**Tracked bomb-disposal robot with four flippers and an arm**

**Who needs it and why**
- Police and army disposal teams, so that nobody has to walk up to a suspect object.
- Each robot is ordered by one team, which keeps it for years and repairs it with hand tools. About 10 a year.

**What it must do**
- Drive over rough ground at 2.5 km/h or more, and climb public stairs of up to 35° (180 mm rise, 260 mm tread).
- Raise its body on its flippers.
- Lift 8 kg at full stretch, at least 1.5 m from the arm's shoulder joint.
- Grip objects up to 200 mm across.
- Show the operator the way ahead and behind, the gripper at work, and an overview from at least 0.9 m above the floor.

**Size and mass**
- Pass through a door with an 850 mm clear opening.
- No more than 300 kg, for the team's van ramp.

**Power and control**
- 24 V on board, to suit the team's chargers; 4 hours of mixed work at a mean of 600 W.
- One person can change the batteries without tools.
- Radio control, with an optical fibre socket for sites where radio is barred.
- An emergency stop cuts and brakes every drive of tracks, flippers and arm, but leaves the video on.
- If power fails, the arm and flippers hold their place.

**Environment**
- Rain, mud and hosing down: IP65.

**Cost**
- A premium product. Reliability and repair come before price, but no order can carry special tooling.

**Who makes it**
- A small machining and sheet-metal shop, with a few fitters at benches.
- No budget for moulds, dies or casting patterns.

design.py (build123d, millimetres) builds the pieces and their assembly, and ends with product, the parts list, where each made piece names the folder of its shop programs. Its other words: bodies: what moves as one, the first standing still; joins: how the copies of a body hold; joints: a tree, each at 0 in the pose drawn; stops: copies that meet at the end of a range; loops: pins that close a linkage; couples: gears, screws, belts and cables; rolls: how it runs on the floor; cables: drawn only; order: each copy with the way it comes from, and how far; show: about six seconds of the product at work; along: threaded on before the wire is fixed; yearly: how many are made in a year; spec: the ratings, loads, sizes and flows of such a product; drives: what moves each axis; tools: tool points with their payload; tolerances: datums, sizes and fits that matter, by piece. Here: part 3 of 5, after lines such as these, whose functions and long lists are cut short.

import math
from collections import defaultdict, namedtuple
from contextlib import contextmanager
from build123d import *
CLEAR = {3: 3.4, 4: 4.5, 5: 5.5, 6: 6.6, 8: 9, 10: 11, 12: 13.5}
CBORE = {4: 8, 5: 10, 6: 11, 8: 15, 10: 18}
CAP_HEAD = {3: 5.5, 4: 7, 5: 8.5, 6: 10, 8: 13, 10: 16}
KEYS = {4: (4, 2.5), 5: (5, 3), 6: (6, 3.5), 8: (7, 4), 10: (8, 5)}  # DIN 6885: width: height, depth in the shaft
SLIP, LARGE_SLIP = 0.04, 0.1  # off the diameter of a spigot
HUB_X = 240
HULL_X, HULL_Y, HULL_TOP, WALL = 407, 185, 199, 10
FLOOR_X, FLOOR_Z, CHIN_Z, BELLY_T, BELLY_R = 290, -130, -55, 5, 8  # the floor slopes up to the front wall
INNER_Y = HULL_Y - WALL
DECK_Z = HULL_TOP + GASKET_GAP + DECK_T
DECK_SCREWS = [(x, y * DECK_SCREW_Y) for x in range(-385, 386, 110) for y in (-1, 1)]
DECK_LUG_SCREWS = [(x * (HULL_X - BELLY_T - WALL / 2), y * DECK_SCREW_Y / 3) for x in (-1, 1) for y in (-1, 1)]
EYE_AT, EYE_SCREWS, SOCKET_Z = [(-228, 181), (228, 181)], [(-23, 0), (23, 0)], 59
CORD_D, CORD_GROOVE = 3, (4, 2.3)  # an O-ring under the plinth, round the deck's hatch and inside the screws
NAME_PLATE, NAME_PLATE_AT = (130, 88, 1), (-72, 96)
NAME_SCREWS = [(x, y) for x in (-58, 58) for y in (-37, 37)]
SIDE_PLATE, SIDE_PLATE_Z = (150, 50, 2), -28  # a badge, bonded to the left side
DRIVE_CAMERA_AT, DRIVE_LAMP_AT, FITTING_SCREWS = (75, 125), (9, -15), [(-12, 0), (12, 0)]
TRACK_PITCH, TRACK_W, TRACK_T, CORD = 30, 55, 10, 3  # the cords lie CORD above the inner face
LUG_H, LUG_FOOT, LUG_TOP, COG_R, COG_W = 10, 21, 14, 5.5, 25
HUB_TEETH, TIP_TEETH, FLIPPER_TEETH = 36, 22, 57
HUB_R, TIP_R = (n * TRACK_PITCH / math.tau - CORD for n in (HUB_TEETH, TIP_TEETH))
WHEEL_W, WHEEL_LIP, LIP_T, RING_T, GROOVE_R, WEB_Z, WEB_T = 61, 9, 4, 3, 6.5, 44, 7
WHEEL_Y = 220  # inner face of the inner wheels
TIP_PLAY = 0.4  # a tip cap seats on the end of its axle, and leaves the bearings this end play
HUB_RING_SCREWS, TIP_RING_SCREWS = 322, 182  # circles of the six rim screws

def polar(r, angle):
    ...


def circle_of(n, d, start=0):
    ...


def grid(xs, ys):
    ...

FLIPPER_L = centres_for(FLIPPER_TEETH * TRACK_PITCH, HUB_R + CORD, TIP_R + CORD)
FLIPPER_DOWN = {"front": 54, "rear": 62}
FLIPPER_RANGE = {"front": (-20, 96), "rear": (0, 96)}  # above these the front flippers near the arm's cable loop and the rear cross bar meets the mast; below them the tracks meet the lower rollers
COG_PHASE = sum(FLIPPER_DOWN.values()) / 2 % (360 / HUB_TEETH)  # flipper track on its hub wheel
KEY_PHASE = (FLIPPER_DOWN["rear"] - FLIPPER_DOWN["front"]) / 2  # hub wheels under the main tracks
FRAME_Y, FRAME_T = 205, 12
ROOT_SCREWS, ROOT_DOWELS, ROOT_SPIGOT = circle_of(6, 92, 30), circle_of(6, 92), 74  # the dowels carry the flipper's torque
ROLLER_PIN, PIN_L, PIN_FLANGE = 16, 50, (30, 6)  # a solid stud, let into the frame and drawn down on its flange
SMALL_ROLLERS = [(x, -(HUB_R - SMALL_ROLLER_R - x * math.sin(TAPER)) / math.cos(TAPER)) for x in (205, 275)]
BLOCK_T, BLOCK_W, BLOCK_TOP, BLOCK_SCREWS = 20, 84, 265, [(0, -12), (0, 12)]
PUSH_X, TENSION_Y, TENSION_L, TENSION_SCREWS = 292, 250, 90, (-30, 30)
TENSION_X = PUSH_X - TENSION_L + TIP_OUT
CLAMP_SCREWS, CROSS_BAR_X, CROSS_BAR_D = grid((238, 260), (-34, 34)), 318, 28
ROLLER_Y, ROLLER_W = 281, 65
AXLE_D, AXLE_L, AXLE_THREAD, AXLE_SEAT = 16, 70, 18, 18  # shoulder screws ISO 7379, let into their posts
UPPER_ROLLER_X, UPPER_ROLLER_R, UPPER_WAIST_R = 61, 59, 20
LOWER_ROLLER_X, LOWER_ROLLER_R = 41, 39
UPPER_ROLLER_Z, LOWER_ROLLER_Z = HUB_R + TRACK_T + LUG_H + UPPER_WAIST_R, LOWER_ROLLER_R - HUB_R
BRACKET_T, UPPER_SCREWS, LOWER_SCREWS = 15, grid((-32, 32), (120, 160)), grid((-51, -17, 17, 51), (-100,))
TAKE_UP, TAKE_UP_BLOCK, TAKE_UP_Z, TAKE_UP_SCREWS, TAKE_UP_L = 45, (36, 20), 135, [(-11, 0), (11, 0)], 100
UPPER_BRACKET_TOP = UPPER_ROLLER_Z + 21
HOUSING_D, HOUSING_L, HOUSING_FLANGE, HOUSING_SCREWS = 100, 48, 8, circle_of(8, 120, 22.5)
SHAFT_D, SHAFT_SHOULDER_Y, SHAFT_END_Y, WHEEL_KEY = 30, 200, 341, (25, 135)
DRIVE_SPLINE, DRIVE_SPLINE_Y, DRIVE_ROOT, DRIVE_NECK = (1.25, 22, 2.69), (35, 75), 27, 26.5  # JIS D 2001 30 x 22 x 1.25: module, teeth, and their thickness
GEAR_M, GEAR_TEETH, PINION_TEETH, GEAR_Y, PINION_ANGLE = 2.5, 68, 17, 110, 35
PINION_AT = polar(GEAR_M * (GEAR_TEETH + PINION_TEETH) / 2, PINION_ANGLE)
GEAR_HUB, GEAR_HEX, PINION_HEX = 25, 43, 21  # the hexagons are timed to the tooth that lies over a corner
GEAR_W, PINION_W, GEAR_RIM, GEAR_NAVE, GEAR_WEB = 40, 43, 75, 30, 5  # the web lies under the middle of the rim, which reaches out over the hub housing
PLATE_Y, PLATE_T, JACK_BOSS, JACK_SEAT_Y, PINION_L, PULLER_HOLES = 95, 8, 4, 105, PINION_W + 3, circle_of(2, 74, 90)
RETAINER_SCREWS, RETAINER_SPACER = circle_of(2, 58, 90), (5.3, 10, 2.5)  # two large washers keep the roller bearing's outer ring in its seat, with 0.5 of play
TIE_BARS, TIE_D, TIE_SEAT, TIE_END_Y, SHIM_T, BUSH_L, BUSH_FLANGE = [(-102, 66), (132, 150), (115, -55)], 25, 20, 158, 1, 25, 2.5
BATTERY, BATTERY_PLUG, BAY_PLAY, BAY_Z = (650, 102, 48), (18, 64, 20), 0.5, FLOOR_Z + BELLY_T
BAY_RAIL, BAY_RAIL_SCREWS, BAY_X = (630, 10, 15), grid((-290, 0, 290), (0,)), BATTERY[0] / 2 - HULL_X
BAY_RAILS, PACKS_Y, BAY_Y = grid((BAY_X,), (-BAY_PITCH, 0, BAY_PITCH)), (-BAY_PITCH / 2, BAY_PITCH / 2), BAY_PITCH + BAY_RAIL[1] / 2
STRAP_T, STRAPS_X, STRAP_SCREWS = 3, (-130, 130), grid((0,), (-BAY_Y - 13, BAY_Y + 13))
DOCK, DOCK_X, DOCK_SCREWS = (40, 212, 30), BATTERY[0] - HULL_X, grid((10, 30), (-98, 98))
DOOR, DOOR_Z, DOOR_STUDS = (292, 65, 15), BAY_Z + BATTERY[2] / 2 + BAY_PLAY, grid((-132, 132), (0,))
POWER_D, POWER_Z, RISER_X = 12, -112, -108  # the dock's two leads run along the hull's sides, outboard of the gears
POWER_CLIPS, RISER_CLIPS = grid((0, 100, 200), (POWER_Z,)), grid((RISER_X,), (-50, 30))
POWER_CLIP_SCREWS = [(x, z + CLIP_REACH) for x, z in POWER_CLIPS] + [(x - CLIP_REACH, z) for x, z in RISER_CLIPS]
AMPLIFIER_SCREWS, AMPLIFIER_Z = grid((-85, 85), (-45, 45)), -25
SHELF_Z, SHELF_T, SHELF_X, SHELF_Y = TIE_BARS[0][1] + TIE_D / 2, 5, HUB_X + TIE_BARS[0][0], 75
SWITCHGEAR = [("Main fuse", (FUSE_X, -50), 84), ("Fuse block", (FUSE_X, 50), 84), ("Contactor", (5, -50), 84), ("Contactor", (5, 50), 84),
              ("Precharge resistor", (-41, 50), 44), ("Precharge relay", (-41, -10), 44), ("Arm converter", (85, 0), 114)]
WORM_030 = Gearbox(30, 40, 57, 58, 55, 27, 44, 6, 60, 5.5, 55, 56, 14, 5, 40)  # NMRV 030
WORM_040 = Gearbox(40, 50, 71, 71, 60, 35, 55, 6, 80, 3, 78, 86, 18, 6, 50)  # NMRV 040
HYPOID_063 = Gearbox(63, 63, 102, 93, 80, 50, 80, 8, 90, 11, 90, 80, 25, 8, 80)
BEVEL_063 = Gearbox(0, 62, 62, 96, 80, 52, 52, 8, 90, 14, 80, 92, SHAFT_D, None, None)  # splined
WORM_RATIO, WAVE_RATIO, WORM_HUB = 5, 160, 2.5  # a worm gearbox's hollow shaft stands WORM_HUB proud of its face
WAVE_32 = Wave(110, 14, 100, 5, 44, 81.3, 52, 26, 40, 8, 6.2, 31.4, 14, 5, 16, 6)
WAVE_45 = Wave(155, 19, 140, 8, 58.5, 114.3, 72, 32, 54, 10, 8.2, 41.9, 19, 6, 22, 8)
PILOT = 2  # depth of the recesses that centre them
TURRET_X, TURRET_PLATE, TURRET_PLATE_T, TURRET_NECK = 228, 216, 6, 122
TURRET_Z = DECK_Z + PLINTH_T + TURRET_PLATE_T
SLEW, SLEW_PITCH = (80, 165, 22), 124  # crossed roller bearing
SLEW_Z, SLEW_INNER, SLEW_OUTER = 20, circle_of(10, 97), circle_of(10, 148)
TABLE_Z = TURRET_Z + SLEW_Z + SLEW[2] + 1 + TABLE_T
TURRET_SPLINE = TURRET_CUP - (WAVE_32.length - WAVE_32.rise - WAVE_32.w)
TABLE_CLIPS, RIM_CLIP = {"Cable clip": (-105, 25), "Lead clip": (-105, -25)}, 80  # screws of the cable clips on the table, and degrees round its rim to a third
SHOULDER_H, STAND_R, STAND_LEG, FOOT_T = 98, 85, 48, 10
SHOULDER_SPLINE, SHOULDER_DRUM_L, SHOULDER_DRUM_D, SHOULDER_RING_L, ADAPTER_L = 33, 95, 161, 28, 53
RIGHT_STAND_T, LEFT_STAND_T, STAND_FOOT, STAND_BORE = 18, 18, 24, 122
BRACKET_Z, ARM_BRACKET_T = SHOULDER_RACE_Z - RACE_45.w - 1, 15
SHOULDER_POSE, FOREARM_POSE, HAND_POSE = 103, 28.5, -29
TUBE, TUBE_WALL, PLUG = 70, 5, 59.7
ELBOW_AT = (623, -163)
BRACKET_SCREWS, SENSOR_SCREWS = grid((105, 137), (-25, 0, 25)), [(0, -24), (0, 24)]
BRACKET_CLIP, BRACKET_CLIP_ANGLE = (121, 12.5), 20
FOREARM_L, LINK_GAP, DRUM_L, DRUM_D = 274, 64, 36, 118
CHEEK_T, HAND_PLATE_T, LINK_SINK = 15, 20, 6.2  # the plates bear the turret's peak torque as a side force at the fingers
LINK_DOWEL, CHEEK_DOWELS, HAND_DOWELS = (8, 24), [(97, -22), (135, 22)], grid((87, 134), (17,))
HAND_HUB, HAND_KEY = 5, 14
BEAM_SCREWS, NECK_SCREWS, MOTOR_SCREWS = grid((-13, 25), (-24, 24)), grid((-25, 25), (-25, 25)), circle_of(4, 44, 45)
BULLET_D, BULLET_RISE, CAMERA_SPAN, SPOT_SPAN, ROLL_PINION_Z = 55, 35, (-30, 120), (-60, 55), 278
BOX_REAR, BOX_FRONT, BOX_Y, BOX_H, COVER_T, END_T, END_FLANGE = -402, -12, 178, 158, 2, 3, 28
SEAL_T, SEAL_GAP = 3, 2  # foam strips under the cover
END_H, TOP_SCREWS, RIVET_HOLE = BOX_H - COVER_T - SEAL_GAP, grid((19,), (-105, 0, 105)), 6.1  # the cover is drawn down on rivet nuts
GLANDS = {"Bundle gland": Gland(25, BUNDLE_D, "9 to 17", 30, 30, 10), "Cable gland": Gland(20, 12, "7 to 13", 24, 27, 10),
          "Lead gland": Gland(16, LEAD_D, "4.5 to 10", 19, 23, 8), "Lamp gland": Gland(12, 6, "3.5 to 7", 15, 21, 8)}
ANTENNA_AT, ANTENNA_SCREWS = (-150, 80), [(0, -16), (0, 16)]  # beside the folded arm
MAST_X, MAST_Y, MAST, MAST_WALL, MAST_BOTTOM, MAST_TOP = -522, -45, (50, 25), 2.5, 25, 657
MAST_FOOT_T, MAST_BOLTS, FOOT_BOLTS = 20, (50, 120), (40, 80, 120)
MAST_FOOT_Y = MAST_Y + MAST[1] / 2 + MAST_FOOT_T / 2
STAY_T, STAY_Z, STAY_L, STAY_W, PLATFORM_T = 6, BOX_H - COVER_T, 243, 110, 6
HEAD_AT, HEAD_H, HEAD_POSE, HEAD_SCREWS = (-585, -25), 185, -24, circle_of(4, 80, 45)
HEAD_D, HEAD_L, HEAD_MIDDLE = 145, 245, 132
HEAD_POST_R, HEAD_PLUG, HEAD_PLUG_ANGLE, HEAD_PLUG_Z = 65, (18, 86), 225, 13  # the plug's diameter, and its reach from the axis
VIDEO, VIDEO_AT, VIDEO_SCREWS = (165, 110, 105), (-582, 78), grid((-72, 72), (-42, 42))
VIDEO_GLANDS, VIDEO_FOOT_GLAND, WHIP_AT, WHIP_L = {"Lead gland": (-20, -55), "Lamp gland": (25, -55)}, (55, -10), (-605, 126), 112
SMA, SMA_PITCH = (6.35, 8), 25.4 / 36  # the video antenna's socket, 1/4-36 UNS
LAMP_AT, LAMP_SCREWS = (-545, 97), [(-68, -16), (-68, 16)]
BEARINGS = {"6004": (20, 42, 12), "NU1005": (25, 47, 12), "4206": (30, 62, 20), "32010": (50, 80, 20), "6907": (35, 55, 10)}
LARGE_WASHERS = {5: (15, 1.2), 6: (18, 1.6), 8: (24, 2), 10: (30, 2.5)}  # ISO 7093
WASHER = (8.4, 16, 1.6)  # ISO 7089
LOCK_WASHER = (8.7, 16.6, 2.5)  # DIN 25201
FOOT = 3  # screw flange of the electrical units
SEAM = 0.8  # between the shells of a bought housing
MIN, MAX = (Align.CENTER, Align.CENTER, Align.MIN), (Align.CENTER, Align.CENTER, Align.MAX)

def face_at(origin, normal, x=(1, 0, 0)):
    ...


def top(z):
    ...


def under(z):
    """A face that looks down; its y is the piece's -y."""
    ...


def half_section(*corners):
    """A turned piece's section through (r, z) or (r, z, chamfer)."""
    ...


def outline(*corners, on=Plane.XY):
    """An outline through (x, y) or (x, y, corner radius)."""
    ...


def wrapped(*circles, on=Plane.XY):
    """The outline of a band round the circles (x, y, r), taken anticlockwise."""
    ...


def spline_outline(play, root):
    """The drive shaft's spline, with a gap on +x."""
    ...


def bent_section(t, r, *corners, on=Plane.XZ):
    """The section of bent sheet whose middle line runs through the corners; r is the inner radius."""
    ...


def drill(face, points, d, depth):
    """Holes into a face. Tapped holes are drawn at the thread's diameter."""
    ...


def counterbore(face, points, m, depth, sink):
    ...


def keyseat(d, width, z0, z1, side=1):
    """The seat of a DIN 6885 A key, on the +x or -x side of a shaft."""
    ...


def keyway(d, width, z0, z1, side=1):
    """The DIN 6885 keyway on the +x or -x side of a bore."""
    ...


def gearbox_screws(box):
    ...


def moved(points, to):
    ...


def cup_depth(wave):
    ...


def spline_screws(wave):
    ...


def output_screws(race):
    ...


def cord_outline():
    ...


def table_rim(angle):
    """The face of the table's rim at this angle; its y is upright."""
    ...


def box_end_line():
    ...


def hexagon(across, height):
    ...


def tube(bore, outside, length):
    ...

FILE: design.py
def make_rivet_nut():
    """As set in a flange of the box; its head stops the cover."""
    r = RIVET_HOLE / 2
    with BuildPart() as nut:
        revolve(half_section((0, -14), (r, -14, 0.5), (r, -END_T - 1.5), (4.1, -END_T - 1.5, 0.5), (4.1, -END_T), (r, -END_T), (r, 0), (4.5, 0), (4.5, SEAL_GAP), (0, SEAL_GAP)), Axis.Z)
        drill(top(SEAL_GAP), [(0, 0)], 4, 15)
    return nut.part


def make_table_plug():
    with BuildPart() as stopper:
        revolve(half_section((0, -10), (10, -10, 1), (10, 0), (13, 0), (13, 2, 1), (0, 2)), Axis.Z)
    return stopper.part


def make_plinth_o_ring():
    line = cord_outline().wire()
    with BuildPart() as ring:
        with BuildSketch(Plane(line @ 0, z_dir=line % 0)):
            Circle(CORD_D / 2)
        sweep(path=line)
    return ring.part


def make_top_seal():
    """A foam strip under one end of the cover, from bend to bend; it lies on the end wall's flange and on both end seals."""
    y = BOX_Y - COVER_T
    with BuildPart() as strip:
        extrude(outline((-y, -SEAL_T), (y, -SEAL_T), (y, 0, COVER_T), (-y, 0, COVER_T), on=Plane.YZ), END_FLANGE, dir=(1, 0, 0))
        drill(top(0), TOP_SCREWS, 9.5, SEAL_T)
    return strip.part


def make_end_seal():
    """A foam strip along the edge of one of the box's end walls."""
    with BuildPart() as strip:
        extrude(bent_section(END_T, 4, *box_end_line()), SEAL_T / 2, both=True)
    return strip.part


def make_side_seal():
    with BuildPart() as strip:
        Box(BOX_FRONT - BOX_REAR - 2 * END_FLANGE, 4, SEAL_T, align=MIN)
    return strip.part


def make_panel_nut():
    return tube(22, 29, 8)


# ======== Tracks
def track(r1, r2, length, teeth, cog_shift):
    """An endless rubber track on two wheels: lugs outside, round cogs along the middle inside."""
    turn = math.pi / 2 - math.asin((r1 - r2) / length)
    arc, run = turn * (r2 + CORD), length * math.sin(turn)

    def station(s):
        """The place on the inner face at s along the cords from the far end; its x points outward."""
        side, s = (1, s) if s <= teeth * TRACK_PITCH / 2 else (-1, teeth * TRACK_PITCH - s)
        if s > arc + run:
            return Rot(0, 0, side * math.degrees(turn + (s - arc - run) / (r1 + CORD))) * Pos(r1, 0)
        return Pos(length, 0) * Rot(0, 0, side * math.degrees(min(s, arc) / (r2 + CORD))) * Pos(r2, side * max(s - arc, 0))

    def band(over):
        return wrapped((0, 0, r1 + over), (length, 0, r2 + over))

    lug = outline((TRACK_T - 2, -LUG_FOOT / 2), (TRACK_T + LUG_H + 0.1, -LUG_TOP / 2), (TRACK_T + LUG_H + 0.1, LUG_TOP / 2), (TRACK_T - 2, LUG_FOOT / 2))
    with BuildPart() as belt:
        with BuildSketch():
            add(band(TRACK_T))
            with Locations(*[station(k * TRACK_PITCH) for k in range(teeth)]):
                add(lug)
            add(band(TRACK_T + LUG_H), mode=Mode.INTERSECT)
            add(band(0), mode=Mode.SUBTRACT)
        extrude(amount=TRACK_W / 2, both=True)
        with Locations(*[station(k * TRACK_PITCH + cog_shift) for k in range(teeth)]):
            Cylinder(COG_R, COG_W)
    return belt.part


MAIN_TEETH = HUB_TEETH + 4 * HUB_X // TRACK_PITCH
FLIPPER_COG = (FLIPPER_TEETH / 2 + COG_PHASE * HUB_TEETH / 360) % 1  # first cog past the tip, in pitches


def make_main_track():
    return track(HUB_R, HUB_R, 2 * HUB_X, MAIN_TEETH, KEY_PHASE * HUB_TEETH / 360 * TRACK_PITCH)


def make_flipper_track():
    return track(HUB_R, TIP_R, FLIPPER_L, FLIPPER_TEETH, FLIPPER_COG * TRACK_PITCH)


# ======== Gearmotors: the mounting face on z = 0, the case above it, the motor toward -x
COLLAR = (20, 30)  # holds the output shaft in its case


def collar(r):
    return [(r, COLLAR[0]), (r + 4, COLLAR[0]), (r + 4, COLLAR[1]), (r, COLLAR[1])]


def motor_face(box):
    return face_at((-box.flange, box.offset, box.width / 2), (-1, 0, 0), (0, 1, 0))


def make_gearbox(box):
    bore = box.bore + 10
    with BuildPart() as case:
        extrude(outline((-box.half, -box.half, 7), (box.half, -box.half, 7), (box.half, box.above, 7), (-box.half, box.above, 7)), box.width, dir=(0, 0, 1))
        with BuildSketch(top(box.width)):  # cast recess between the rim, the bosses and the bearing cover
            with Locations((0, (box.above - box.half) / 2)):
                RectangleRounded(2 * box.half - 7, box.above + box.half - 7, 4)
            Circle(box.pilot / 2 + 4, mode=Mode.SUBTRACT)
            with Locations(*gearbox_screws(box)):
                Circle(CBORE[box.m] / 2 + 5, mode=Mode.SUBTRACT)
        extrude(amount=-6, mode=Mode.SUBTRACT)
        Cylinder((box.pilot - SLIP) / 2, 1.5, align=MAX)
        with Locations(motor_face(box)):
            Box(box.motor, box.motor, 8 if box.motor <= box.width else 2, align=MAX)
            Cylinder(0.4 * box.width, box.flange + box.half, align=MAX)
        with BuildSketch(cover := face_at((box.half + 3, box.offset, box.width / 2), (1, 0, 0), (0, 1, 0))):  # over the input shaft's far bearing
            RectangleRounded(0.7 * box.width, 0.7 * box.width, 4)
        extrude(amount=-3)
        drill(cover, circle_of(4, 0.76 * box.width, 45), CAP_HEAD[3], 1)
        drill(top(box.width), [(0, 0)], box.pilot - 8, 3)
        drill(top(box.width), [(0, 0)], bore + 0.1, box.width + 1.5)
        drill(top(COLLAR[1] + 0.1), [(0, 0)], bore + 8.2, COLLAR[1] - COLLAR[0] + 0.2)
        counterbore(top(box.width), gearbox_screws(box), box.m, box.width, box.sink)
    return case.part


def make_stepper(box, start, end, corner):
    """A length of a square stepper: its front shield, its stator, or its rear shield with brake and encoder."""
    with BuildPart() as motor:
        with BuildSketch(motor_face(box).offset(start)) as section:
            Rectangle(box.motor, box.motor)
            chamfer(section.vertices(), corner)
        extrude(amount=end - start)
    return motor.part


def make_dc_motor(box, length):
    with BuildPart() as motor:
        with Locations(motor_face(box)):
            Cylinder(box.motor / 2, length - 45, align=MIN)
            Cylinder(box.motor / 2 - 5, length, align=MIN)  # brake and encoder
    return motor.part


def make_hollow_shaft(box, start, end):
    r = box.bore / 2
    with BuildPart() as shaft:
        revolve(half_section((r, start, 0.5), (r + 5, start), *collar(r + 5), (r + 5, end), (r, end, 0.5)), Axis.Z)
        keyway(box.bore, box.key, start, end)
    return shaft.part


def make_splined_hollow_shaft():
    (far, near), r = (PLATE_Y - y for y in DRIVE_SPLINE_Y), SHAFT_D / 2
    start, end = -4, BEVEL_063.width + 2
    with BuildPart() as shaft:
        revolve(half_section((r + 0.5, start), (r + 5, start), *collar(r + 5), (r + 5, end), (r + 0.5, end), (r + 0.5, far + 2), (0, far + 2), (0, near - 2), (r + 0.5, near - 2)), Axis.Z)
        extrude(spline_outline(0, SHAFT_D - 2 * DRIVE_SPLINE[0]), end, dir=(0, 0, 1), mode=Mode.SUBTRACT)
    return shaft.part


def make_hand_motor(d, length, tail):
    """A planetary gearmotor behind its face on z = 0, with four M5 holes on a circle of 44; tail is the diameter of its brake."""
    r, brake = d / 2, 40 - length
    with BuildPart() as motor:
        revolve(half_section((6.05, 3), (16 - SLIP / 2, 3, 0.5), (16 - SLIP / 2, 0), (r, 0, 1), (r, -46), (r - 2, -46), (r - 2, -52), (r, -52), (r, brake), (tail / 2, brake), (tail / 2, -length, 2),
                             (0, -length), (0, -20.1), (6.05, -20.1)), Axis.Z)
        drill(top(0), MOTOR_SCREWS, 5, 10)
    return motor.part


def make_jaw_encoder():
    with BuildPart() as cap:
        revolve(half_section((0, 0), (28, 0), (28, 58, 3), (0, 58)), Axis.Z)
    return cap.part


def make_hand_motor_shaft(seat):
    """It carries a pinion whose teeth begin at seat above the motor's face."""
    with BuildPart() as shaft:
        revolve(half_section((0, -20), (6, -20), (6, 3.1), (8, 3.1), (8, seat - HAND_HUB), (5.995, seat - HAND_HUB), (5.995, seat + 9.8, 0.3), (0, seat + 9.8)), Axis.Z)
        keyseat(12, 4, seat + 9.2 - HAND_KEY, seat + 9.2)
        drill(top(seat + 9.8), [(0, 0)], 5, 11)
    return shaft.part


# ======== Strain wave sets and crossed roller bearings
def make_circular_spline(wave):
    with BuildPart() as ring:  # the fine teeth are drawn as smooth faces
        revolve(half_section((0.501 * wave.pd, 0), (wave.od / 2, 0, 1), (wave.od / 2, wave.w, 1), (0.501 * wave.pd, wave.w)), Axis.Z)
        drill(top(wave.w), spline_screws(wave), CLEAR[wave.m], wave.w)
    return ring.part


def cup_floor(wave):
    return 0.084 * wave.pd - cup_depth(wave)


def make_flexspline(wave):
    r, t, low, boss = 0.4965 * wave.pd, 0.012 * wave.pd, -cup_depth(wave), wave.boss / 2
    with BuildPart() as cup:
        revolve(half_section((wave.bore / 2, low), (boss, low), (boss, low + t / 2), (r - t / 2, low + t / 2, 3.5 * t), (r - t / 2, -t), (r, 0), (r, wave.w), (r - 1.5 * t, wave.w),
                             (r - 1.5 * t, low + 1.5 * t, 3 * t), (boss, low + 1.5 * t), (boss, cup_floor(wave)), (wave.bore / 2, cup_floor(wave))), Axis.Z)
        drill(top(cup_floor(wave)), circle_of(8, wave.boss_pcd), CLEAR[wave.boss_m], 7 * t)
    return cup.part


def make_wave_generator(wave):
    r, face, end = 0.475 * wave.pd, wave.w - 0.3, wave.w + wave.rise
    with BuildPart() as plug:
        revolve(half_section((wave.shaft / 2, 0), (r, 0, 0.5), (r, face), (wave.hub / 2, face), (wave.hub / 2, end), (wave.shaft / 2, end, 0.5)), Axis.Z)
        keyway(wave.shaft, wave.key, 0, end)
    return plug.part


def roller_track(pitch, width, gap):
    """The V between the rings of a crossed roller bearing, from below."""
    r, half = pitch / 2 + gap, width / 5
    return [(r, 0), (r, width / 2 - half), (r + half, width / 2), (r, width / 2 + half), (r, width)]


def make_slew_outer_ring():
    _, outside, width = SLEW
    with BuildPart() as ring:
        revolve(half_section(*roller_track(SLEW_PITCH, width, 0.05), (outside / 2, width, 1), (outside / 2, 0, 1)), Axis.Z)
        drill(top(width), SLEW_OUTER, CLEAR[5], width)
        drill(top(width), SLEW_OUTER, 9.5, 5.4)
    return ring.part


def make_slew_inner_ring():
    bore, _, width = SLEW
    with BuildPart() as ring:
        revolve(half_section(*roller_track(SLEW_PITCH, width, -0.05), (bore / 2, width, 1), (bore / 2, 0, 1)), Axis.Z)
        drill(top(width), SLEW_INNER, 5, width)
    return ring.part


def make_race_outer_ring(race, wave):
    with BuildPart() as ring:
        revolve(half_section(*roller_track(race.pitch, race.w, 0.05), (race.od / 2, race.w, 0.5), (race.od / 2, 0, 0.5)), Axis.Z)
        drill(top(race.w), spline_screws(wave), CLEAR[wave.m], race.w)
        drill(under(0), spline_screws(wave), CAP_HEAD[wave.m] + 1, race.sink)
    return ring.part

def make_race_inner_ring(race, wave):
    spigot, face = (race.spigot - SLIP) / 2, race.pitch / 2 - 1
    with BuildPart() as ring:
        revolve(half_section(*roller_track(race.pitch, race.w, -0.05), (wave.bore / 2, race.w, 0.5), (wave.bore / 2, race.w - 5), (0, race.w - 5), (0, -4), (spigot, -4, 0.5),
                             (spigot, -1), (face, -1), (face, 0)), Axis.Z)
        drill(top(race.w), circle_of(8, wave.boss_pcd), wave.boss_m, 14)
        drill(under(-1), output_screws(race), race.out_m, 18)
    return ring.part


# ======== Electrical units and cameras
def make_unit(case, flange, holes, m=4):
    """A case on a screw flange."""
    with BuildPart() as unit:
        with BuildSketch():
            RectangleRounded(*case[:2], 3)
        extrude(amount=case[2])
        with BuildSketch():
            RectangleRounded(*flange, 3)
        extrude(amount=FOOT)
        drill(top(FOOT), holes, CLEAR[m], FOOT)
    return unit.part


def make_switchgear(piece, *case):
    span = next(span for name, _, span in SWITCHGEAR if name == piece)
    return make_unit(case, (span + 14, min(case[1], 44)), [(-span / 2, 0), (span / 2, 0)], 5)


def make_battery():
    """About its rear end, which has a recess with a bar to pull it by"""
    length, _, height = BATTERY
    with BuildPart() as pack:
        Box(*BATTERY, align=(Align.MIN, Align.CENTER, Align.MIN))
        chamfer(pack.edges(), 2)
        with Locations((length, 0, DOCK[2] / 2)):
            Box(*BATTERY_PLUG, align=(Align.MIN, Align.CENTER, Align.CENTER))
        chamfer(pack.faces().sort_by(Axis.X)[-1].edges(), 2)
        with Locations((0, 0, height / 2)):
            Box(22, 76, 38, align=(Align.MIN, Align.CENTER, Align.CENTER), mode=Mode.SUBTRACT)
        with Locations((3.5, 0, height / 2 + 10)):
            Cylinder(3, 76, rotation=(90, 0, 0))
    return pack.part


def make_battery_dock():
    """Its covered bus bars pass under the gears, to a terminal by each of the hull's sides"""
    depth, wide, high = BATTERY_PLUG
    with BuildPart() as dock:
        Box(*DOCK, align=(Align.MIN, Align.CENTER, Align.MIN))
        with Locations((0, 0, POWER_Z - BAY_Z)):
            Box(DOCK[0] - 10, 2 * INNER_Y - 2, 16, align=(Align.MIN, Align.CENTER, Align.CENTER))
        with Locations(*[(0, y, DOCK[2] / 2) for y in PACKS_Y]):
            Box(depth + 1, wide + 0.4, high + 0.4, align=(Align.MIN, Align.CENTER, Align.CENTER), mode=Mode.SUBTRACT)
        drill(top(DOCK[2]), DOCK_SCREWS, CLEAR[5], DOCK[2])
    return dock.part


def wall_fitting(d, length, window, *foot):
    with BuildPart() as fitting:
        revolve(half_section((0, 0), *(foot or [(d / 2, 0)]), (d / 2, length, 2), (window / 2, length), (window / 2, length - 3), (0, length - 3)), Axis.Z)
        drill(under(0), FITTING_SCREWS, 4, 9)
    return fitting.part


def make_lashing_eye():
    with BuildPart() as eye:
        with BuildSketch():
            SlotOverall(64, 28)
        extrude(amount=FOOT)
        with BuildSketch(Plane.XZ):
            with Locations((0, FOOT)):
                Circle(15)
                Circle(9, mode=Mode.SUBTRACT)
                Rectangle(30, 15, align=(Align.CENTER, Align.MAX), mode=Mode.SUBTRACT)
        extrude(amount=5, both=True)
        drill(top(FOOT), EYE_SCREWS, CLEAR[6], FOOT)
    return eye.part


def make_socket():
    with BuildPart() as socket:
        revolve(half_section((0, -18), (10, -18), (10, 0), (14, 0), (14, 3), (11, 3), (11, 14, 1), (8, 14), (8, 6), (0, 6)), Axis.Z)
    return socket.part


def make_breather():
    with BuildPart() as vent:
        hexagon(24, 4)
        revolve(half_section((0, -18), (10, -18), (10, 4), (11, 4), (11, 10, 2), (0, 10)), Axis.Z)
    return vent.part


def make_drive_camera():
    return wall_fitting(52, 62, 34, (19, 0), (19, 11, 1), (13, 11), (13, 26), (26, 26, 3))


def make_drive_lamp():
    return wall_fitting(44, 18, 30)


def make_bullet_camera(rear, front):
    """About its M8 foot; it looks along +x."""
    with BuildPart() as camera:
        with Locations(face_at((rear, 0, BULLET_RISE), (1, 0, 0), (0, 1, 0))):
            Cylinder(BULLET_D / 2, front - rear, align=MIN)
        chamfer(camera.edges().filter_by(GeomType.CIRCLE).sort_by(Axis.X)[0], 4)
        with BuildSketch(face_at((rear + 10, 0, BULLET_RISE), (1, 0, 0), (0, 1, 0))):  # sun shield
            Circle(BULLET_D / 2 + 1.5)
            Rectangle(2 * BULLET_D, BULLET_D, align=(Align.CENTER, Align.MAX), mode=Mode.SUBTRACT)
        extrude(amount=front - rear - 10)
        drill(face_at((front, 0, BULLET_RISE), (1, 0, 0), (0, 1, 0)), [(0, 0)], BULLET_D - 6, 10)
        Cylinder(12, 14, align=MIN)
        drill(under(0), [(0, 0)], 8, 10)
    return camera.part


def make_tilt_sensor():
    with BuildPart() as sensor:
        Cylinder(18, 16, align=MIN)
        Cylinder(30, FOOT, align=MIN)
        drill(top(FOOT), SENSOR_SCREWS, CLEAR[4], FOOT)
    return sensor.part


def make_antenna():
    with BuildPart() as antenna:
        revolve(half_section((0, 0), (22, 0), (21, 58, 3), (0, 58)), Axis.Z)
        drill(under(0), ANTENNA_SCREWS, 4, 10)
    return antenna.part


VIDEO_FACES = {gland: face_at((x, -VIDEO[1] / 2, z), (0, -1, 0)) for gland, (x, z) in VIDEO_GLANDS.items()} | {"Cable gland": face_at((*VIDEO_FOOT_GLAND, -VIDEO[2]), (0, 0, -1))}
WHIP_ON_CASE = (WHIP_AT[0] - VIDEO_AT[0], WHIP_AT[1] - VIDEO_AT[1])


def make_video_transmitter():
    with BuildPart() as case:
        Box(*VIDEO, align=MAX)
        fillet(case.edges().filter_by(Axis.Z), 4)
        with Locations(WHIP_ON_CASE):
            Cylinder(SMA[0] / 2, SMA[1], align=MIN)
        drill(top(0), VIDEO_SCREWS, 4, 10)
        for gland, face in VIDEO_FACES.items():
            drill(face, [(0, 0)], GLANDS[gland].thread, 13)
    return case.part


def make_video_antenna():
    with BuildPart() as whip:
        revolve(half_section((0, 0), (5, 0), (5, 24), (3.5, 30), (3, WHIP_L - 10), (4, WHIP_L - 9), (4, WHIP_L, 1.5), (0, WHIP_L)), Axis.Z)
        drill(under(0), [(0, 0)], SMA[0], SMA[1] + 2)
    return whip.part


def make_mast_lamp():
    with BuildPart() as lamp:
        with Locations(face_at((-52, 0, 45), (1, 0, 0), (0, 1, 0))):
            Cylinder(33, 105, align=MIN)
            with Locations((0, 0, 75)):
                Cylinder(37.5, 30, align=MIN)
        drill(face_at((53, 0, 45), (1, 0, 0), (0, 1, 0)), [(0, 0)], 64, 6)
        with Locations((-38, 0, 0)):
            Box(76, 46, 4.5, align=MIN)
        with Locations((-20, 0, 0)):
            Box(30, 20, 16, align=MIN)
        with Locations((-20, 0, 9)):
            Cylinder(4, 28, rotation=(90, 0, 0))  # the screw that clamps its tilt
        drill(top(4.5), LAMP_SCREWS, CLEAR[4], 4.5)
    return lamp.part


HEAD_PLUG_FACE = face_at((*polar(HEAD_PLUG[1], HEAD_PLUG_ANGLE), HEAD_PLUG_Z), (*polar(1, HEAD_PLUG_ANGLE), 0), (0, 0, 1))


def make_head_base():
    with BuildPart() as base:
        revolve(half_section((0, 0), (62.5, 0), (62.5, 25, 2), (30, 25), (30, 45), (0, 45)), Axis.Z)
        with Locations(HEAD_PLUG_FACE):
            Cylinder(HEAD_PLUG[0] / 2, 30, align=MAX)
        drill(under(0), HEAD_SCREWS, 6, 14)
    return base.part


def seam(r, z):
    """The corners of a seam in a turned housing, from below."""
    return [(r, z), (r - SEAM, z), (r - SEAM, z + SEAM), (r, z + SEAM)]


def make_head_post():
    """Two shells that meet in the middle plane, with their screws at the back."""
    r = HEAD_POST_R
    with BuildPart() as post:
        revolve(half_section((30.05, 25.1), (r, 25.1, 3), *seam(r, 75), (r, HEAD_H - 40), (0, HEAD_H - 40), (0, 45.1), (30.05, 45.1)), Axis.Z)
        with Locations((0, 0, HEAD_H)):
            Cylinder(HEAD_D / 2, HEAD_MIDDLE, rotation=(90, 0, 0))
            Cylinder(20.05, HEAD_MIDDLE, rotation=(90, 0, 0), mode=Mode.SUBTRACT)
        with BuildSketch(Plane.XZ):
            Rectangle(2 * HEAD_D, 4 * HEAD_H)
            Rectangle(2 * r - SEAM, 2 * HEAD_H, mode=Mode.SUBTRACT)
            with Locations((0, HEAD_H)):
                Circle((HEAD_D - SEAM) / 2, mode=Mode.SUBTRACT)
        extrude(amount=SEAM / 2, both=True, mode=Mode.SUBTRACT)
        for angle in (130, 190):
            x, z = polar(HEAD_D / 2, angle)
            drill(face_at((x, 0, HEAD_H + z), (x, 0, z), (0, 1, 0)), [(-45, 0), (45, 0)], CAP_HEAD[4], 3)
    return post.part


def make_head_camera():
    """Both drums on their axle, along z; the left one holds the camera."""
    inner, outer, r = HEAD_MIDDLE / 2 + 0.1, HEAD_L / 2, HEAD_D / 2
    half = [(0, outer), (r, outer, 8), *reversed(seam(r, outer - 10)), (r, inner, 1), (20, inner)]
    with BuildPart() as drums:
        revolve(half_section(*half, *[(c[0], -c[1], *c[2:]) for c in reversed(half)]), Axis.Z)
        with BuildSketch(face_at((r - 12, 0, -(inner + outer) / 2), (1, 0, 0), (0, 1, 0))):
            RectangleRounded(56, 40, 5)
        extrude(amount=12, mode=Mode.SUBTRACT)
    return drums.part


def make_head_window():
    with BuildPart() as pane:
        with BuildSketch():
            RectangleRounded(56, 40, 5)
        extrude(amount=5)
        drill(top(5), [(0, 0)], 26, 1)  # before the lens
    return pane.part


# ======== Assembly: every copy with its place and body, in the order in which it goes in
PLACES, BODIES, ORDER = defaultdict(list), defaultdict(list), [[]]
JOINS, JOINTS, STOPS, COUPLES, LOOPS, DRIVES, STANDARD = [], [], [], [], [], [], {}
UP, DOWN, FLIP, SIDE = (0, 0, 1), (0, 0, -1), Rot(180, 0, 0), Rot(90, 0, 0)
CAP, BUTTON, SUNKEN = ("Cap screw", "ISO4762", "blackened steel"), ("Button screw", "ISO7380", "zinc steel"), ("Countersunk screw", "ISO10642", "zinc steel")


def point(frame, *at):
    return [round(v, 3) for v in (frame * Pos(*at or (0, 0, 0))).position]


def way_of(frame, way):
    return [round(v, 6) for v in (frame * Pos(*way)).position - frame.position]


def copy(piece, body, place):
    PLACES[piece].append(place)
    BODIES[body].append(name := f"{piece}-{len(PLACES[piece])}")
    return name


def step(names, frame, way=UP, travel=60):
    ORDER[-1].append({"put": list(names), "from": way_of(frame, way), "travel": travel})
    return names


def put(piece, body, place, way=UP, travel=60):
    return step([copy(piece, body, place)], place, way, travel)[0]


@contextmanager
def bench(name, frame, way=UP, travel=100):
    """What is put inside is built aside, and then goes in as one."""
    ORDER.append([])
    yield
    steps = ORDER.pop()
    ORDER[-1].append({"group": name, "steps": steps})
    step([f"@{name}"], frame, way, travel)


def screws(kind, m, length, body, frame, z, points=((0, 0),), way=UP):
    """Screws whose heads bear at z, and which come from that way."""
    piece = f"{kind[0]} M{m}x{length} with thread lock"
    STANDARD[piece] = {"bought": f"{kind[1]} M{m}x{length}", "finish": kind[2]}
    turn = Pos() if way == UP else FLIP
    return step([copy(piece, body, frame * Pos(x, y, z) * turn) for x, y in points], frame, way, length + 5)


def by_path(*moves):
    """The last step comes by these straight moves, each a frame and a way in it, from its place outward."""
    ORDER[-1][-1] = {"put": ORDER[-1][-1]["put"], "path": [way_of(*move) for move in moves]}


def key(width, length, body, frame, d, z):
    piece = f"Key {width}x{length}"
    STANDARD[piece] = {"bought": f"parallel key {width} x {KEYS[width][0]} x {length}, DIN 6885 A", "material": "steel C45", "finish": "bright steel"}
    return put(piece, body, frame * Pos(d / 2 - KEYS[width][1], 0, z), (1, 0, 0), 12)


def end_screw(kind, m, length, body, face):
    """A large washer and its screw, on the end of a shaft."""
    STANDARD[f"Large washer M{m}"] = {"bought": f"large washer ISO 7093 M{m}", "material": "steel", "finish": "zinc steel"}
    washer = put(f"Large washer M{m}", body, face)
    screws(kind, m, length, body, face, LARGE_WASHERS[m][1])
    return washer


def slot_screws(kind, length, body, frame, z, points, way=UP):
    """M8 screws on washers, which clamp a plate that can be set."""
    STANDARD["Washer M8"] = {"bought": "ISO7089 M8", "finish": "zinc steel"}
    step([copy("Washer M8", body, frame * Pos(x, y, z) * (Pos() if way == UP else FLIP)) for x, y in points], frame, way, 10)
    screws(kind, 8, length, body, frame, z + way[2] * WASHER[2], points, way)


def press(one, other):
    JOINS.append([one, other, "press"])


def dowels(size, body, frame, z, points, *seats):
    """Dowels driven in from above until their lower ends lie at z."""
    piece = "Dowel {}x{}".format(*size)
    STANDARD[piece] = {"bought": "hardened dowel pin {} m6 x {}, steel, ISO 8734".format(*size), "material": "hardened steel", "finish": "bright steel"}
    for pin in step([copy(piece, body, frame * Pos(x, y, z)) for x, y in points], frame, UP, size[1] + 10):
        for seat in seats:
            press(pin, seat)


def bearing(size, fixed, turning, place, way=UP, housing=None, shaft=None, travel=60):
    outer, inner = step([copy(f"Bearing {size} outer ring", fixed, place), copy(f"Bearing {size} inner ring", turning, place)], place, way, travel)
    for ring, seat in ((outer, housing), (inner, shaft)):
        if seat:
            press(ring, seat)
    return inner


def hinge(name, on, frame, span=None, **more):
    JOINTS.append({"name": name, "type": "hinge", "on": on, "moves": name, "at": point(frame), "axis": way_of(frame, UP), **({"range": list(span)} if span else {}), **more})
    return name


def drive(joint, by, rated, peak, speed, **more):
    DRIVES.append({"joint": joint, "by": list(by), "rated": rated, "peak": peak, "speed": speed, "brake": True, **more})


def gears(follower, driver, ratio, between, **more):
    COUPLES.append({"follows": follower, "drive": driver, "ratio": ratio, "between": list(between), **more})


def meshing(gear_angle, line, gear_teeth, pinion_teeth):
    """The turn of a pinion that lies toward line from its gear."""
    return Rot(0, 0, line + 180 + (180 + (line - gear_angle) * gear_teeth) / pinion_teeth)


def gearmotor(name, box, fixed, turning, frame, turn=Pos()):
    parts = ("motor", "gearbox", "motor shield", "motor encoder") if box in (WORM_030, WORM_040) else ("motor", "gearbox")
    output, motor, *_ = step([copy(f"{name} gearbox shaft", turning, frame * turn), *[copy(f"{name} {part}", fixed, frame) for part in parts]], frame, UP, 130)
    return motor, output


def gearbox_bolts(box, body, frame):
    screws(CAP, box.m, box.length, body, frame, box.width - box.sink, gearbox_screws(box))


def wave_input(size, box, wave, joint, stack, reach, flexspline):
    """The wave generator goes in last: turned by its shaft, it is eased into the flexspline, which already lies in its circular spline, with the mesh in view."""
    face, rotor = stack * Pos(0, 0, reach), f"{joint} input"
    with bench(f"{joint} wave generator", stack, UP, reach + 20):
        put(f"{size} wave shaft", rotor, face)
        key(box.key, box.key_length, rotor, face, box.bore, 0)
        key(wave.key, wave.key_length, rotor, stack, wave.shaft, 2.5)
        generator = put(f"{size} wave generator", rotor, stack, DOWN, 40)
        end_screw(CAP, wave.end_m, 16, rotor, stack * FLIP)
    gears(rotor, joint, -WAVE_RATIO, (generator, flexspline), unit=True)


def worm_drive(size, box, joint, on, face, *rating):
    """A worm gearmotor is slid over the wave shaft, and a cap draws that home."""
    rotor, end = f"{joint} input", face * Pos(0, 0, box.width - WORM_HUB)
    drive(joint, gearmotor(size, box, on, rotor, face), *rating)
    gearbox_bolts(box, on, face)
    put("Gearbox cap", rotor, end)
    screws(BUTTON, 6, 16, rotor, end, 4)


(FRONT_X, FRONT_Z), (REAR_X, REAR_Z) = (polar(FLIPPER_L, -down) for down in FLIPPER_DOWN.values())
NOSE_DOWN = math.atan2(FRONT_Z - REAR_Z, 2 * HUB_X + FRONT_X + REAR_X)
HUB_H = TIP_R + TRACK_T + LUG_H + (HUB_X + FRONT_X) * math.sin(NOSE_DOWN) - FRONT_Z * math.cos(NOSE_DOWN)
HULL = Pos(0, 0, HUB_H) * Rot(0, math.degrees(NOSE_DOWN), 0)
DECK = HULL * Pos(0, 0, DECK_Z)
TURRET = HULL * Pos(TURRET_X, 0, TURRET_Z)
TABLE = HULL * Pos(TURRET_X, 0, TABLE_Z)
SHOULDER = TABLE * Pos(0, 0, SHOULDER_H) * SIDE
UPPER_ARM = SHOULDER * Rot(0, 0, SHOULDER_POSE)
FOREARM = UPPER_ARM * Pos(*ELBOW_AT) * Rot(0, 0, FOREARM_POSE - SHOULDER_POSE)
HAND = FOREARM * Pos(FOREARM_L, 0) * Rot(0, 0, HAND_POSE - FOREARM_POSE)
ROLL = HAND * Rot(0, 90, 0)
SPLINE_Y = TUBE / 2 + PILOT - WAVE_32.w
ELBOW_STACK = UPPER_ARM * Pos(*ELBOW_AT, -SPLINE_Y) * Rot(0, 0, -90) * FLIP
WRIST_STACK = FOREARM * Pos(FOREARM_L, 0, -SPLINE_Y) * FLIP
TURRET_STACK = TURRET * Pos(0, 0, TURRET_SPLINE) * FLIP * Rot(0, 0, -90)
CHEEK_Z = WAVE_32.w - PILOT
JOINT_REACH, SHOULDER_REACH = CHEEK_Z + CHEEK_T, WAVE_45.w + SHOULDER_RING_L + RIGHT_STAND_T + ADAPTER_L
FRONT_WALL = HULL * face_at((HULL_X, 0, 0), (1, 0, 0), (0, 1, 0)).location
REAR_WALL = HULL * face_at((-HULL_X, 0, 0), (-1, 0, 0), (0, -1, 0)).location
BOX_ENDS = {"Box rear": DECK * Pos(BOX_REAR, 0), "Box front": DECK * Pos(BOX_FRONT, 0) * Rot(0, 0, 180)}
PLATFORM = HULL * Pos(0, 0, MAST_TOP + PLATFORM_T)
TRANSMITTER = PLATFORM * Pos(*VIDEO_AT, -PLATFORM_T)
TURRET_CLIPS = [(piece, TABLE * Pos(x, y) * Rot(0, 0, math.copysign(90, y))) for piece, (x, y) in TABLE_CLIPS.items()] + [("Cable clip", TABLE * table_rim(RIM_CLIP).location * Rot(0, 0, -90))]
LOOP_CLIP = UPPER_ARM * Pos(*BRACKET_CLIP, BRACKET_Z - ARM_BRACKET_T) * FLIP * Rot(0, 0, -90 - BRACKET_CLIP_ANGLE)
ENDS, SIDES = {"front": 1, "rear": -1}, {"right": 1, "left": -1}


def hull_side(side):
    """x along the hull, y up, z outward."""
    return HULL * Rot(0, 0, 90 - 90 * SIDES[side]) * SIDE


def corner(end, hand):
    """About a hub: x toward the hull's end, z outward; y is up where hand is 1."""
    return HULL * Rot(0, 0, 90 - 90 * ENDS[end]) * Pos(HUB_X, 0) * Rot(90 * hand, 0, 0)


def corner_name(end, hand):
    return f"{end} {'right' if hand == ENDS[end] else 'left'}"


def flipper_frame(end, hand):
    return corner(end, hand) * Rot(0, 0, -hand * FLIPPER_DOWN[end])


def wheel_frame(end, hand):
    return corner(end, hand) * Rot(0, 0, KEY_PHASE * hand * ENDS[end])


def build_hull():
    belly = put("Hull belly", "hull", HULL)
    JOINS.append([stern := put("Hull stern", "hull", REAR_WALL), belly, "weld"])
    for side, piece in zip(SIDES, ("Hull side", "Left hull side")):
        plate = put(piece, "hull", hull_side(side) * Pos(0, 0, INNER_Y))
        JOINS.extend([plate, other, "weld"] for other in (belly, stern))
    for x, y in DECK_LUG_SCREWS:
        JOINS.append([put("Deck lug", "hull", HULL * Pos(x, y, HULL_TOP) * Rot(0, 0, 90) * SIDE, (0, 1, 0), 30), belly if x > 0 else stern, "weld"])
    JOINS.append([put("Side plate", "hull", hull_side("left") * Pos(0, SIDE_PLATE_Z, HULL_Y)), plate, "glue"])
    build_battery_bay()
    for piece, wall, at in (("Drive camera", FRONT_WALL, DRIVE_CAMERA_AT), ("Drive lamp", FRONT_WALL, DRIVE_LAMP_AT), ("Drive camera", REAR_WALL, (-DRIVE_CAMERA_AT[0], DRIVE_CAMERA_AT[1]))):
        put(piece, "hull", wall * Pos(*at))
        screws(BUTTON, 4, 12, "hull", wall * Pos(*at), -BELLY_T, FITTING_SCREWS, DOWN)
        by_path((wall, (0, 0, -25)), (HULL, (0, 0, 250)))
    put("Name plate", "hull", FRONT_WALL * Pos(*NAME_PLATE_AT))
    screws(BUTTON, 3, 6, "hull", FRONT_WALL * Pos(*NAME_PLATE_AT), NAME_PLATE[2], NAME_SCREWS)
    put("Mast foot", "hull", HULL * Pos(MAST_X, MAST_FOOT_Y) * SIDE, (-1, 0, 0))
    screws(BUTTON, 8, 20, "hull", REAR_WALL, -BELLY_T, [(-MAST_FOOT_Y, z) for z in FOOT_BOLTS], DOWN)
    by_path((HULL, (30, 0, 0)), (HULL, (0, 0, 200)))
    for side in SIDES:
        put("Servo amplifier", "hull", wall := hull_side(side) * Pos(0, AMPLIFIER_Z, INNER_Y) * FLIP, (0, -1, 0), 290)
        screws(BUTTON, 4, 12, "hull", wall, FOOT, AMPLIFIER_SCREWS)
        put("Charging socket" if side == "left" else "Breather vent", "hull", hull_side(side) * Pos(0, SOCKET_Z, HULL_Y))
        put("Gland nut", "hull", hull_side(side) * Pos(0, SOCKET_Z, INNER_Y) * FLIP)
        for at in EYE_AT:
            put("Lashing eye", "hull", pad := hull_side(side) * Pos(*at, HULL_Y))
            screws(BUTTON, 6, 12, "hull", pad, FOOT, EYE_SCREWS)


def build_battery_bay():
    floor = HULL * Pos(0, 0, BAY_Z)
    screws(CAP, 8, 30, "hull", REAR_WALL * Pos(0, DOOR_Z), -BELLY_T, DOOR_STUDS, DOWN)
    by_path((HULL, (35, 0, 0)), (HULL, (0, 0, 340)))
    for side in SIDES.values():
        for (x, z), (screw_x, screw_z) in zip(POWER_CLIPS + RISER_CLIPS, POWER_CLIP_SCREWS):
            clip("Power clip", "hull", HULL * face_at((screw_x, side * INNER_Y, screw_z), (0, -side, 0), (screw_x - x, 0, screw_z - z)).location)
    for at in BAY_RAILS:
        put("Battery rail", "hull", floor * Pos(*at), UP, 340)
        screws(CAP, 4, 20, "hull", floor * Pos(*at), BAY_RAIL[2], BAY_RAIL_SCREWS)
    for x in STRAPS_X:
        put("Battery strap", "hull", floor * Pos(x, 0), UP, 340)
        screws(BUTTON, 5, 8, "hull", floor * Pos(x, 0), STRAP_T, STRAP_SCREWS)
    put("Battery dock", "hull", floor * Pos(DOCK_X, 0), UP, 340)
    screws(CAP, 5, 35, "hull", floor * Pos(DOCK_X, 0), DOCK[2], DOCK_SCREWS)


ROLLER_ROWS = {"Upper": (UPPER_ROLLER_X, UPPER_ROLLER_Z), "Lower": (LOWER_ROLLER_X, LOWER_ROLLER_Z)}


def build_brackets(side):
    wall = hull_side(side) * Pos(0, 0, HULL_Y)
    put("Take-up block", "hull", wall * Pos(0, TAKE_UP_Z))
    screws(CAP, 6, 25, "hull", wall * Pos(0, TAKE_UP_Z), BRACKET_T, TAKE_UP_SCREWS)
    for row, (x, z) in ROLLER_ROWS.items():
        with bench(f"{side} {row.lower()} bracket", wall):
            put(f"{row} bracket", "hull", wall)
            for way in (-1, 1):
                put("Roller post", "hull", wall * Pos(way * x, z, BRACKET_T))
            screws(SUNKEN, 12, 35, "hull", wall, 0, [(-x, z), (x, z)], DOWN)
    slot_screws(CAP, 25, "hull", wall, BRACKET_T, UPPER_SCREWS)
    screws(CAP, 8, 25, "hull", wall, BRACKET_T, LOWER_SCREWS)
    put("Take-up screw", "hull", wall * Pos(0, UPPER_BRACKET_TOP, BRACKET_T / 2) * Rot(-90, 0, 0), UP, TAKE_UP_L + 5)


def build_rollers(side):
    """They go on after the main track: the upper ones from above, the lower ones over its cogs."""
    for row, (x, z) in ROLLER_ROWS.items():
        for k, way in enumerate((-1, 1), 1):
            seat = hull_side(side) * Pos(way * x, z, ROLLER_Y)
            put(f"{row} roller", hinge(f"{side} {row.lower()} roller {k}", "hull", seat), seat, (0, 1, 0), 80)
            if row == "Lower":
                by_path((seat, (0, 12, 0)), (seat, (0, 0, 80)))
            put("Roller axle", "hull", seat * Pos(0, 0, -0.2 - AXLE_SEAT), UP, 100)


def build_hub(end, hand):
    """The housing and the sleeve that swings a flipper are pressed together at the bench, and go into the hull's side as one."""
    frame, swing, flippers, name = corner(end, hand), flipper_frame(end, hand), f"{end} flippers", corner_name(end, hand)
    with bench(f"{name} hub", frame):
        housing = put("Hub housing", "hull", frame * Pos(0, 0, HULL_Y))
        width = BEARINGS["32010"][2]
        cone = bearing("32010", "hull", flippers, frame * Pos(0, 0, HULL_Y - width), UP, housing)
        press(put("Hub seal", "hull", frame * Pos(0, 0, HULL_Y)), housing)
        with bench(f"{name} sleeve", frame, UP, 120):
            sleeve = put("Flipper sleeve", flippers, swing * Pos(0, 0, FRAME_Y))
            dowels(LINK_DOWEL, flippers, swing, FRAME_Y - 10, ROOT_DOWELS, sleeve)
            seat = swing * Pos(0, 0, FRAME_Y - 69)
            press(step([copy("Needle bearing cup", flippers, seat), copy("Needle bearing needles", f"{name} wheel", seat)], seat, UP, 90)[0], sleeve)
            press(put("Wheel shaft seal", flippers, swing * Pos(0, 0, FRAME_Y - 12.5)), sleeve)
        press(cone, sleeve)  # a tube through the housing's empty inboard seat backs the cone
        bearing("32010", "hull", flippers, frame * Pos(0, 0, HULL_Y - HOUSING_L + width) * FLIP, UP, housing)  # this cone slides, and the shims set it
        put("Hub O-ring", "hull", frame * Pos(0, 0, HULL_Y - WALL / 2), DOWN, 90)
    screws(CAP, 6, 16, "hull", frame, HULL_Y + HOUSING_FLANGE, HOUSING_SCREWS)
    put("Cone shim", flippers, swing * Pos(0, 0, GEAR_Y + GEAR_HUB), DOWN, 40)
    gear = put("Flipper gear", flippers, swing * Pos(0, 0, GEAR_Y), DOWN, GEAR_W + 15)
    JOINS.append([put("Sleeve circlip", flippers, swing * Pos(0, 0, GEAR_Y - 1.75), DOWN, 20), sleeve, "snap"])
    return sleeve, gear


def build_drive(end, gear):
    """A cassette with the track gearmotor of one hub, and the gearmotor and jack shaft that swing both flippers."""
    frame, flippers, wheel = corner(end, 1), f"{end} flippers", f"{corner_name(end, -1)} wheel"
    turn = meshing(-FLIPPER_DOWN[end], PINION_ANGLE, GEAR_TEETH, PINION_TEETH)
    shaft = frame * Pos(*PINION_AT) * turn
    jack = hinge(f"{end} jack shaft", "hull", shaft)
    with bench(f"{end} drive", frame):
        put("Flipper drive plate", "hull", frame * Pos(0, 0, PLATE_Y))
        face = frame * Pos(*PINION_AT, PLATE_Y) * FLIP
        drive(flippers, gearmotor("Flipper", HYPOID_063, "hull", jack, face, FLIP * turn * FLIP), 750, 1000, 15)
        gearbox_bolts(HYPOID_063, "hull", face)
        with bench(f"{end} jack shaft", frame, DOWN, 140):
            jack_shaft = put("Jack shaft", jack, shaft)
            key(HYPOID_063.key, HYPOID_063.key_length, jack, shaft, HYPOID_063.bore, 15)
        for at in TIE_BARS:
            put("Tie bar", "hull", frame * Pos(*at), DOWN, 90)
        with bench(f"{end} track gearmotor", frame, DOWN, 100):
            plate = put("Track drive plate", "hull", frame * Pos(0, 0, -PLATE_Y - PLATE_T))
            bearing("NU1005", "hull", jack, shaft * Pos(0, 0, -JACK_SEAT_Y), UP, plate, jack_shaft)
            for at in moved(RETAINER_SCREWS, PINION_AT):
                put("Retainer spacer", "hull", spacer := frame * Pos(*at, -PLATE_Y))
                end_screw(BUTTON, 5, 12, "hull", spacer * Pos(0, 0, RETAINER_SPACER[2]))
            face = frame * Pos(0, 0, -PLATE_Y)
            drive(wheel, gearmotor("Track", BEVEL_063, "hull", wheel, face, Rot(0, 0, KEY_PHASE * ENDS[end])), 170, 340, 300)
            gearbox_bolts(BEVEL_063, "hull", face)
        for outward in (FLIP, Pos()):
            seat = shaft * outward * Pos(0, 0, JACK_SEAT_Y)
            pinion = put("Flipper pinion", jack, seat * Pos(0, 0, PINION_L))
            put("End washer", jack, seat * Pos(0, 0, PINION_L))
            screws(CAP, 6, 16, jack, seat, PINION_L + 4)
            for at in TIE_BARS:
                put("Tie sleeve", "hull", frame * Pos(*at) * outward * Pos(0, 0, PLATE_Y + PLATE_T), UP, 80)
    by_path((frame, (*polar(7, PINION_ANGLE), 0)), (frame, (-9, 13, 0)), (HULL, (0, 0, 300)))  # out of mesh, inboard of the deck's lugs, and up
    for at in sorted(TIE_BARS, key=lambda at: at[1]):
        for outward in (FLIP, Pos()):
            bar = frame * Pos(*at) * outward
            step([copy("Shim ring", "hull", bar * Pos(0, 0, INNER_Y - SHIM_T))], HULL, UP, 280)
            put("Tie bush", "hull", bar * Pos(0, 0, HULL_Y), UP, 40)
            screws(BUTTON, 8, 50, "hull", bar, HULL_Y + BUSH_FLANGE)
    gears(jack, flippers, -GEAR_TEETH / PINION_TEETH, (pinion, gear))


def build_flipper(end, hand, sleeve):
    swing, spin, flippers, name = flipper_frame(end, hand), wheel_frame(end, hand), f"{end} flippers", corner_name(end, hand)
    wheel, inner, outer = hinge(f"{name} wheel", "hull", corner(end, hand)), FRAME_Y - FRAME_T, FRAME_Y + FRAME_T
    shaft = put("Idler shaft" if hand == 1 else "Drive shaft", wheel, spin * Pos(0, 0, SHAFT_SHOULDER_Y), UP, 220)
    bearing("4206", flippers, wheel, spin * Pos(0, 0, SHAFT_SHOULDER_Y), UP, sleeve, shaft, 150)
    JOINS.append([put("Bearing circlip", flippers, swing * Pos(0, 0, WHEEL_Y), UP, 140), sleeve, "snap"])
    with bench(f"{name} flipper", swing, UP, 170):
        put("Flipper frame", flippers, swing * Pos(0, 0, FRAME_Y + FRAME_T / 2) * Rot(90 - 90 * hand, 0, 0))
        put("Tension block", flippers, swing * Pos(TENSION_X, 0, outer))
        screws(BUTTON, 8, 25, flippers, swing * Pos(TENSION_X, 0), FRAME_Y, BLOCK_SCREWS, DOWN)
        for y in TENSION_SCREWS:
            head = swing * Pos(PUSH_X - BLOCK_T / 2 - TENSION_L, y, TENSION_Y) * Rot(0, -90, 0)
            put("Tension screw", flippers, head, UP, 100)
            put("Lock nut", flippers, swing * Pos(TENSION_X + BLOCK_T / 2, y, TENSION_Y) * Rot(0, 90, 0), UP, 70)
        with bench(f"{name} carrier", swing, DOWN, 70):
            put("Tip carrier", flippers, swing * Pos(0, 0, FRAME_Y))
            put("Push block", flippers, swing * Pos(PUSH_X, 0, FRAME_Y))
            screws(BUTTON, 8, 25, flippers, swing * Pos(PUSH_X, 0), inner, BLOCK_SCREWS, DOWN)
            axle = put("Tip axle", flippers, swing * Pos(FLIPPER_L, 0, FRAME_Y))
            end_screw(CAP, 10, 25, flippers, swing * Pos(FLIPPER_L, 0, inner) * FLIP)
        slot_screws(BUTTON, 25, flippers, swing, inner, CLAMP_SCREWS, DOWN)
        for k, (x, y) in enumerate(SMALL_ROLLERS, 1):
            put("Roller pin", flippers, foot := swing * Pos(x, hand * y, outer))
            end_screw(CAP, 10, 25, flippers, foot * Pos(0, 0, -FRAME_T) * FLIP)
            seat = foot * Pos(0, 0, PIN_FLANGE[1])
            put("Flipper roller", hinge(f"{name} roller {k}", flippers, seat), seat * Pos(0, 0, 0.2), UP, 80)
            end_screw(BUTTON, 8, 16, flippers, seat * Pos(0, 0, PIN_L))
    step([copy("Lock washer M8", flippers, swing * Pos(*at, outer)) for at in ROOT_SCREWS], swing, UP, 10)
    screws(CAP, 8, 25, flippers, swing, outer + LOCK_WASHER[2], ROOT_SCREWS)
    return axle


def lay_track(piece, body, place):
    ORDER[-1].append({"put": [name := copy(piece, body, place)], "in_place": "wound"})
    return name

def build_wheels(end, hand, axle):
    swing, spin, flippers, name = flipper_frame(end, hand), wheel_frame(end, hand), f"{end} flippers", corner_name(end, hand)
    wheel, tip = f"{name} wheel", hinge(f"{name} tip wheel", flippers, swing * Pos(FLIPPER_L, 0))
    hub = swing * Pos(FLIPPER_L, 0, WHEEL_Y) * Rot(0, 0, hand * FLIPPER_COG * 360 / TIP_TEETH)
    key(8, WHEEL_KEY[1] - WHEEL_KEY[0], wheel, spin, SHAFT_D, SHAFT_SHOULDER_Y + WHEEL_KEY[0])
    hub_wheel = put("Hub wheel", wheel, spin * Pos(0, 0, WHEEL_Y), UP, 130)
    with bench(f"{name} tip wheel", hub, UP, 70):
        tip_wheel = put("Tip wheel", tip, hub)
        for z, way in ((0, DOWN), (WHEEL_W - 12, UP)):
            outer, inner = step([copy("Bearing 6004 outer ring", tip, hub * Pos(0, 0, z)), copy("Bearing 6004 inner ring", flippers, hub * Pos(0, 0, z))], hub, way)
            press(outer, tip_wheel)
            press(inner, axle)
    put("Tip cap", flippers, cap := hub * Pos(0, 0, WHEEL_W + TIP_PLAY))
    screws(CAP, 8, 30, flippers, cap, 16)
    belt = lay_track("Flipper track", flippers, swing * Pos(0, 0, WHEEL_Y + LIP_T + 1 + TRACK_W / 2) * Rot(90 - 90 * hand, 0, 0))
    COUPLES.append({"follows": tip, "drive": wheel, "between": [tip_wheel, hub_wheel], "belt": belt})
    put("Tip ring", tip, hub * Pos(0, 0, WHEEL_W))
    screws(BUTTON, 5, 10, tip, hub, WHEEL_W + RING_T, circle_of(6, TIP_RING_SCREWS, 5))
    outer_wheel = put("Hub wheel", wheel, spin * Pos(0, 0, WHEEL_Y + WHEEL_W), UP, 70)
    put("Hub cap", wheel, spin * Pos(0, 0, WHEEL_Y + 2 * WHEEL_W))
    screws(CAP, 10, 35, wheel, spin, WHEEL_Y + 2 * WHEEL_W + 15)
    return outer_wheel


def build_running_gear():
    corners = [(end, hand) for end in ENDS for hand in (1, -1)]
    for end in ENDS:
        hinge(f"{end} flippers", "hull", corner(end, 1), [FLIPPER_DOWN[end] - limit for limit in reversed(FLIPPER_RANGE[end])])
    for side in SIDES:
        build_brackets(side)
    hubs = {c: build_hub(*c) for c in corners}
    for end in ENDS:
        build_drive(end, hubs[end, 1][1])
    axles = {c: build_flipper(*c, hubs[c][0]) for c in corners}
    for end in ENDS:
        put("Cross bar", f"{end} flippers", flipper_frame(end, 1) * Pos(CROSS_BAR_X, 0), (0, 1, 0), 80)
        for hand in (1, -1):
            screws(CAP, 10, 35, f"{end} flippers", flipper_frame(end, hand), FRAME_Y, [(CROSS_BAR_X, 0)])
    wheels = {corner_name(*c): build_wheels(*c, axles[c]) for c in corners}
    for side, driven, idler in (("left", "front left", "rear left"), ("right", "rear right", "front right")):
        belt = lay_track("Main track", "hull", HULL * SIDE * Pos(-HUB_X, 0, SIDES[side] * (ROLLER_Y + ROLLER_W / 2)))
        COUPLES.append({"follows": f"{idler} wheel", "drive": f"{driven} wheel", "between": [wheels[idler], wheels[driven]], "belt": belt})
    for c in corners:
        put("Hub ring", wheel := f"{corner_name(*c)} wheel", rim := wheel_frame(*c) * Pos(0, 0, WHEEL_Y + 2 * WHEEL_W), (0, 0, 1))
        screws(BUTTON, 5, 10, wheel, rim, RING_T, circle_of(6, HUB_RING_SCREWS, 5))
    for side in SIDES:
        build_rollers(side)


def close_hull():
    shelf = HULL * Pos(0, 0, SHELF_Z + SHELF_T)
    put("Switchgear shelf", "hull", shelf * Pos(0, 0, -SHELF_T), UP, 130)
    screws(CAP, 6, 20, "hull", shelf, 0, grid((-SHELF_X, SHELF_X), (-SHELF_Y, SHELF_Y)))
    for piece, at, span in SWITCHGEAR:
        put(piece, "hull", foot := shelf * Pos(*at) * Rot(0, 0, 90), UP, 130)
        screws(BUTTON, 5, 8, "hull", foot, FOOT, [(-span / 2, 0), (span / 2, 0)])
    put("Deck gasket", "hull", HULL * Pos(0, 0, HULL_TOP), UP, 90)
    put("Deck", "hull", DECK, UP, 90)
    screws(SUNKEN, 4, 20, "hull", DECK, 0, DECK_SCREWS + DECK_LUG_SCREWS)
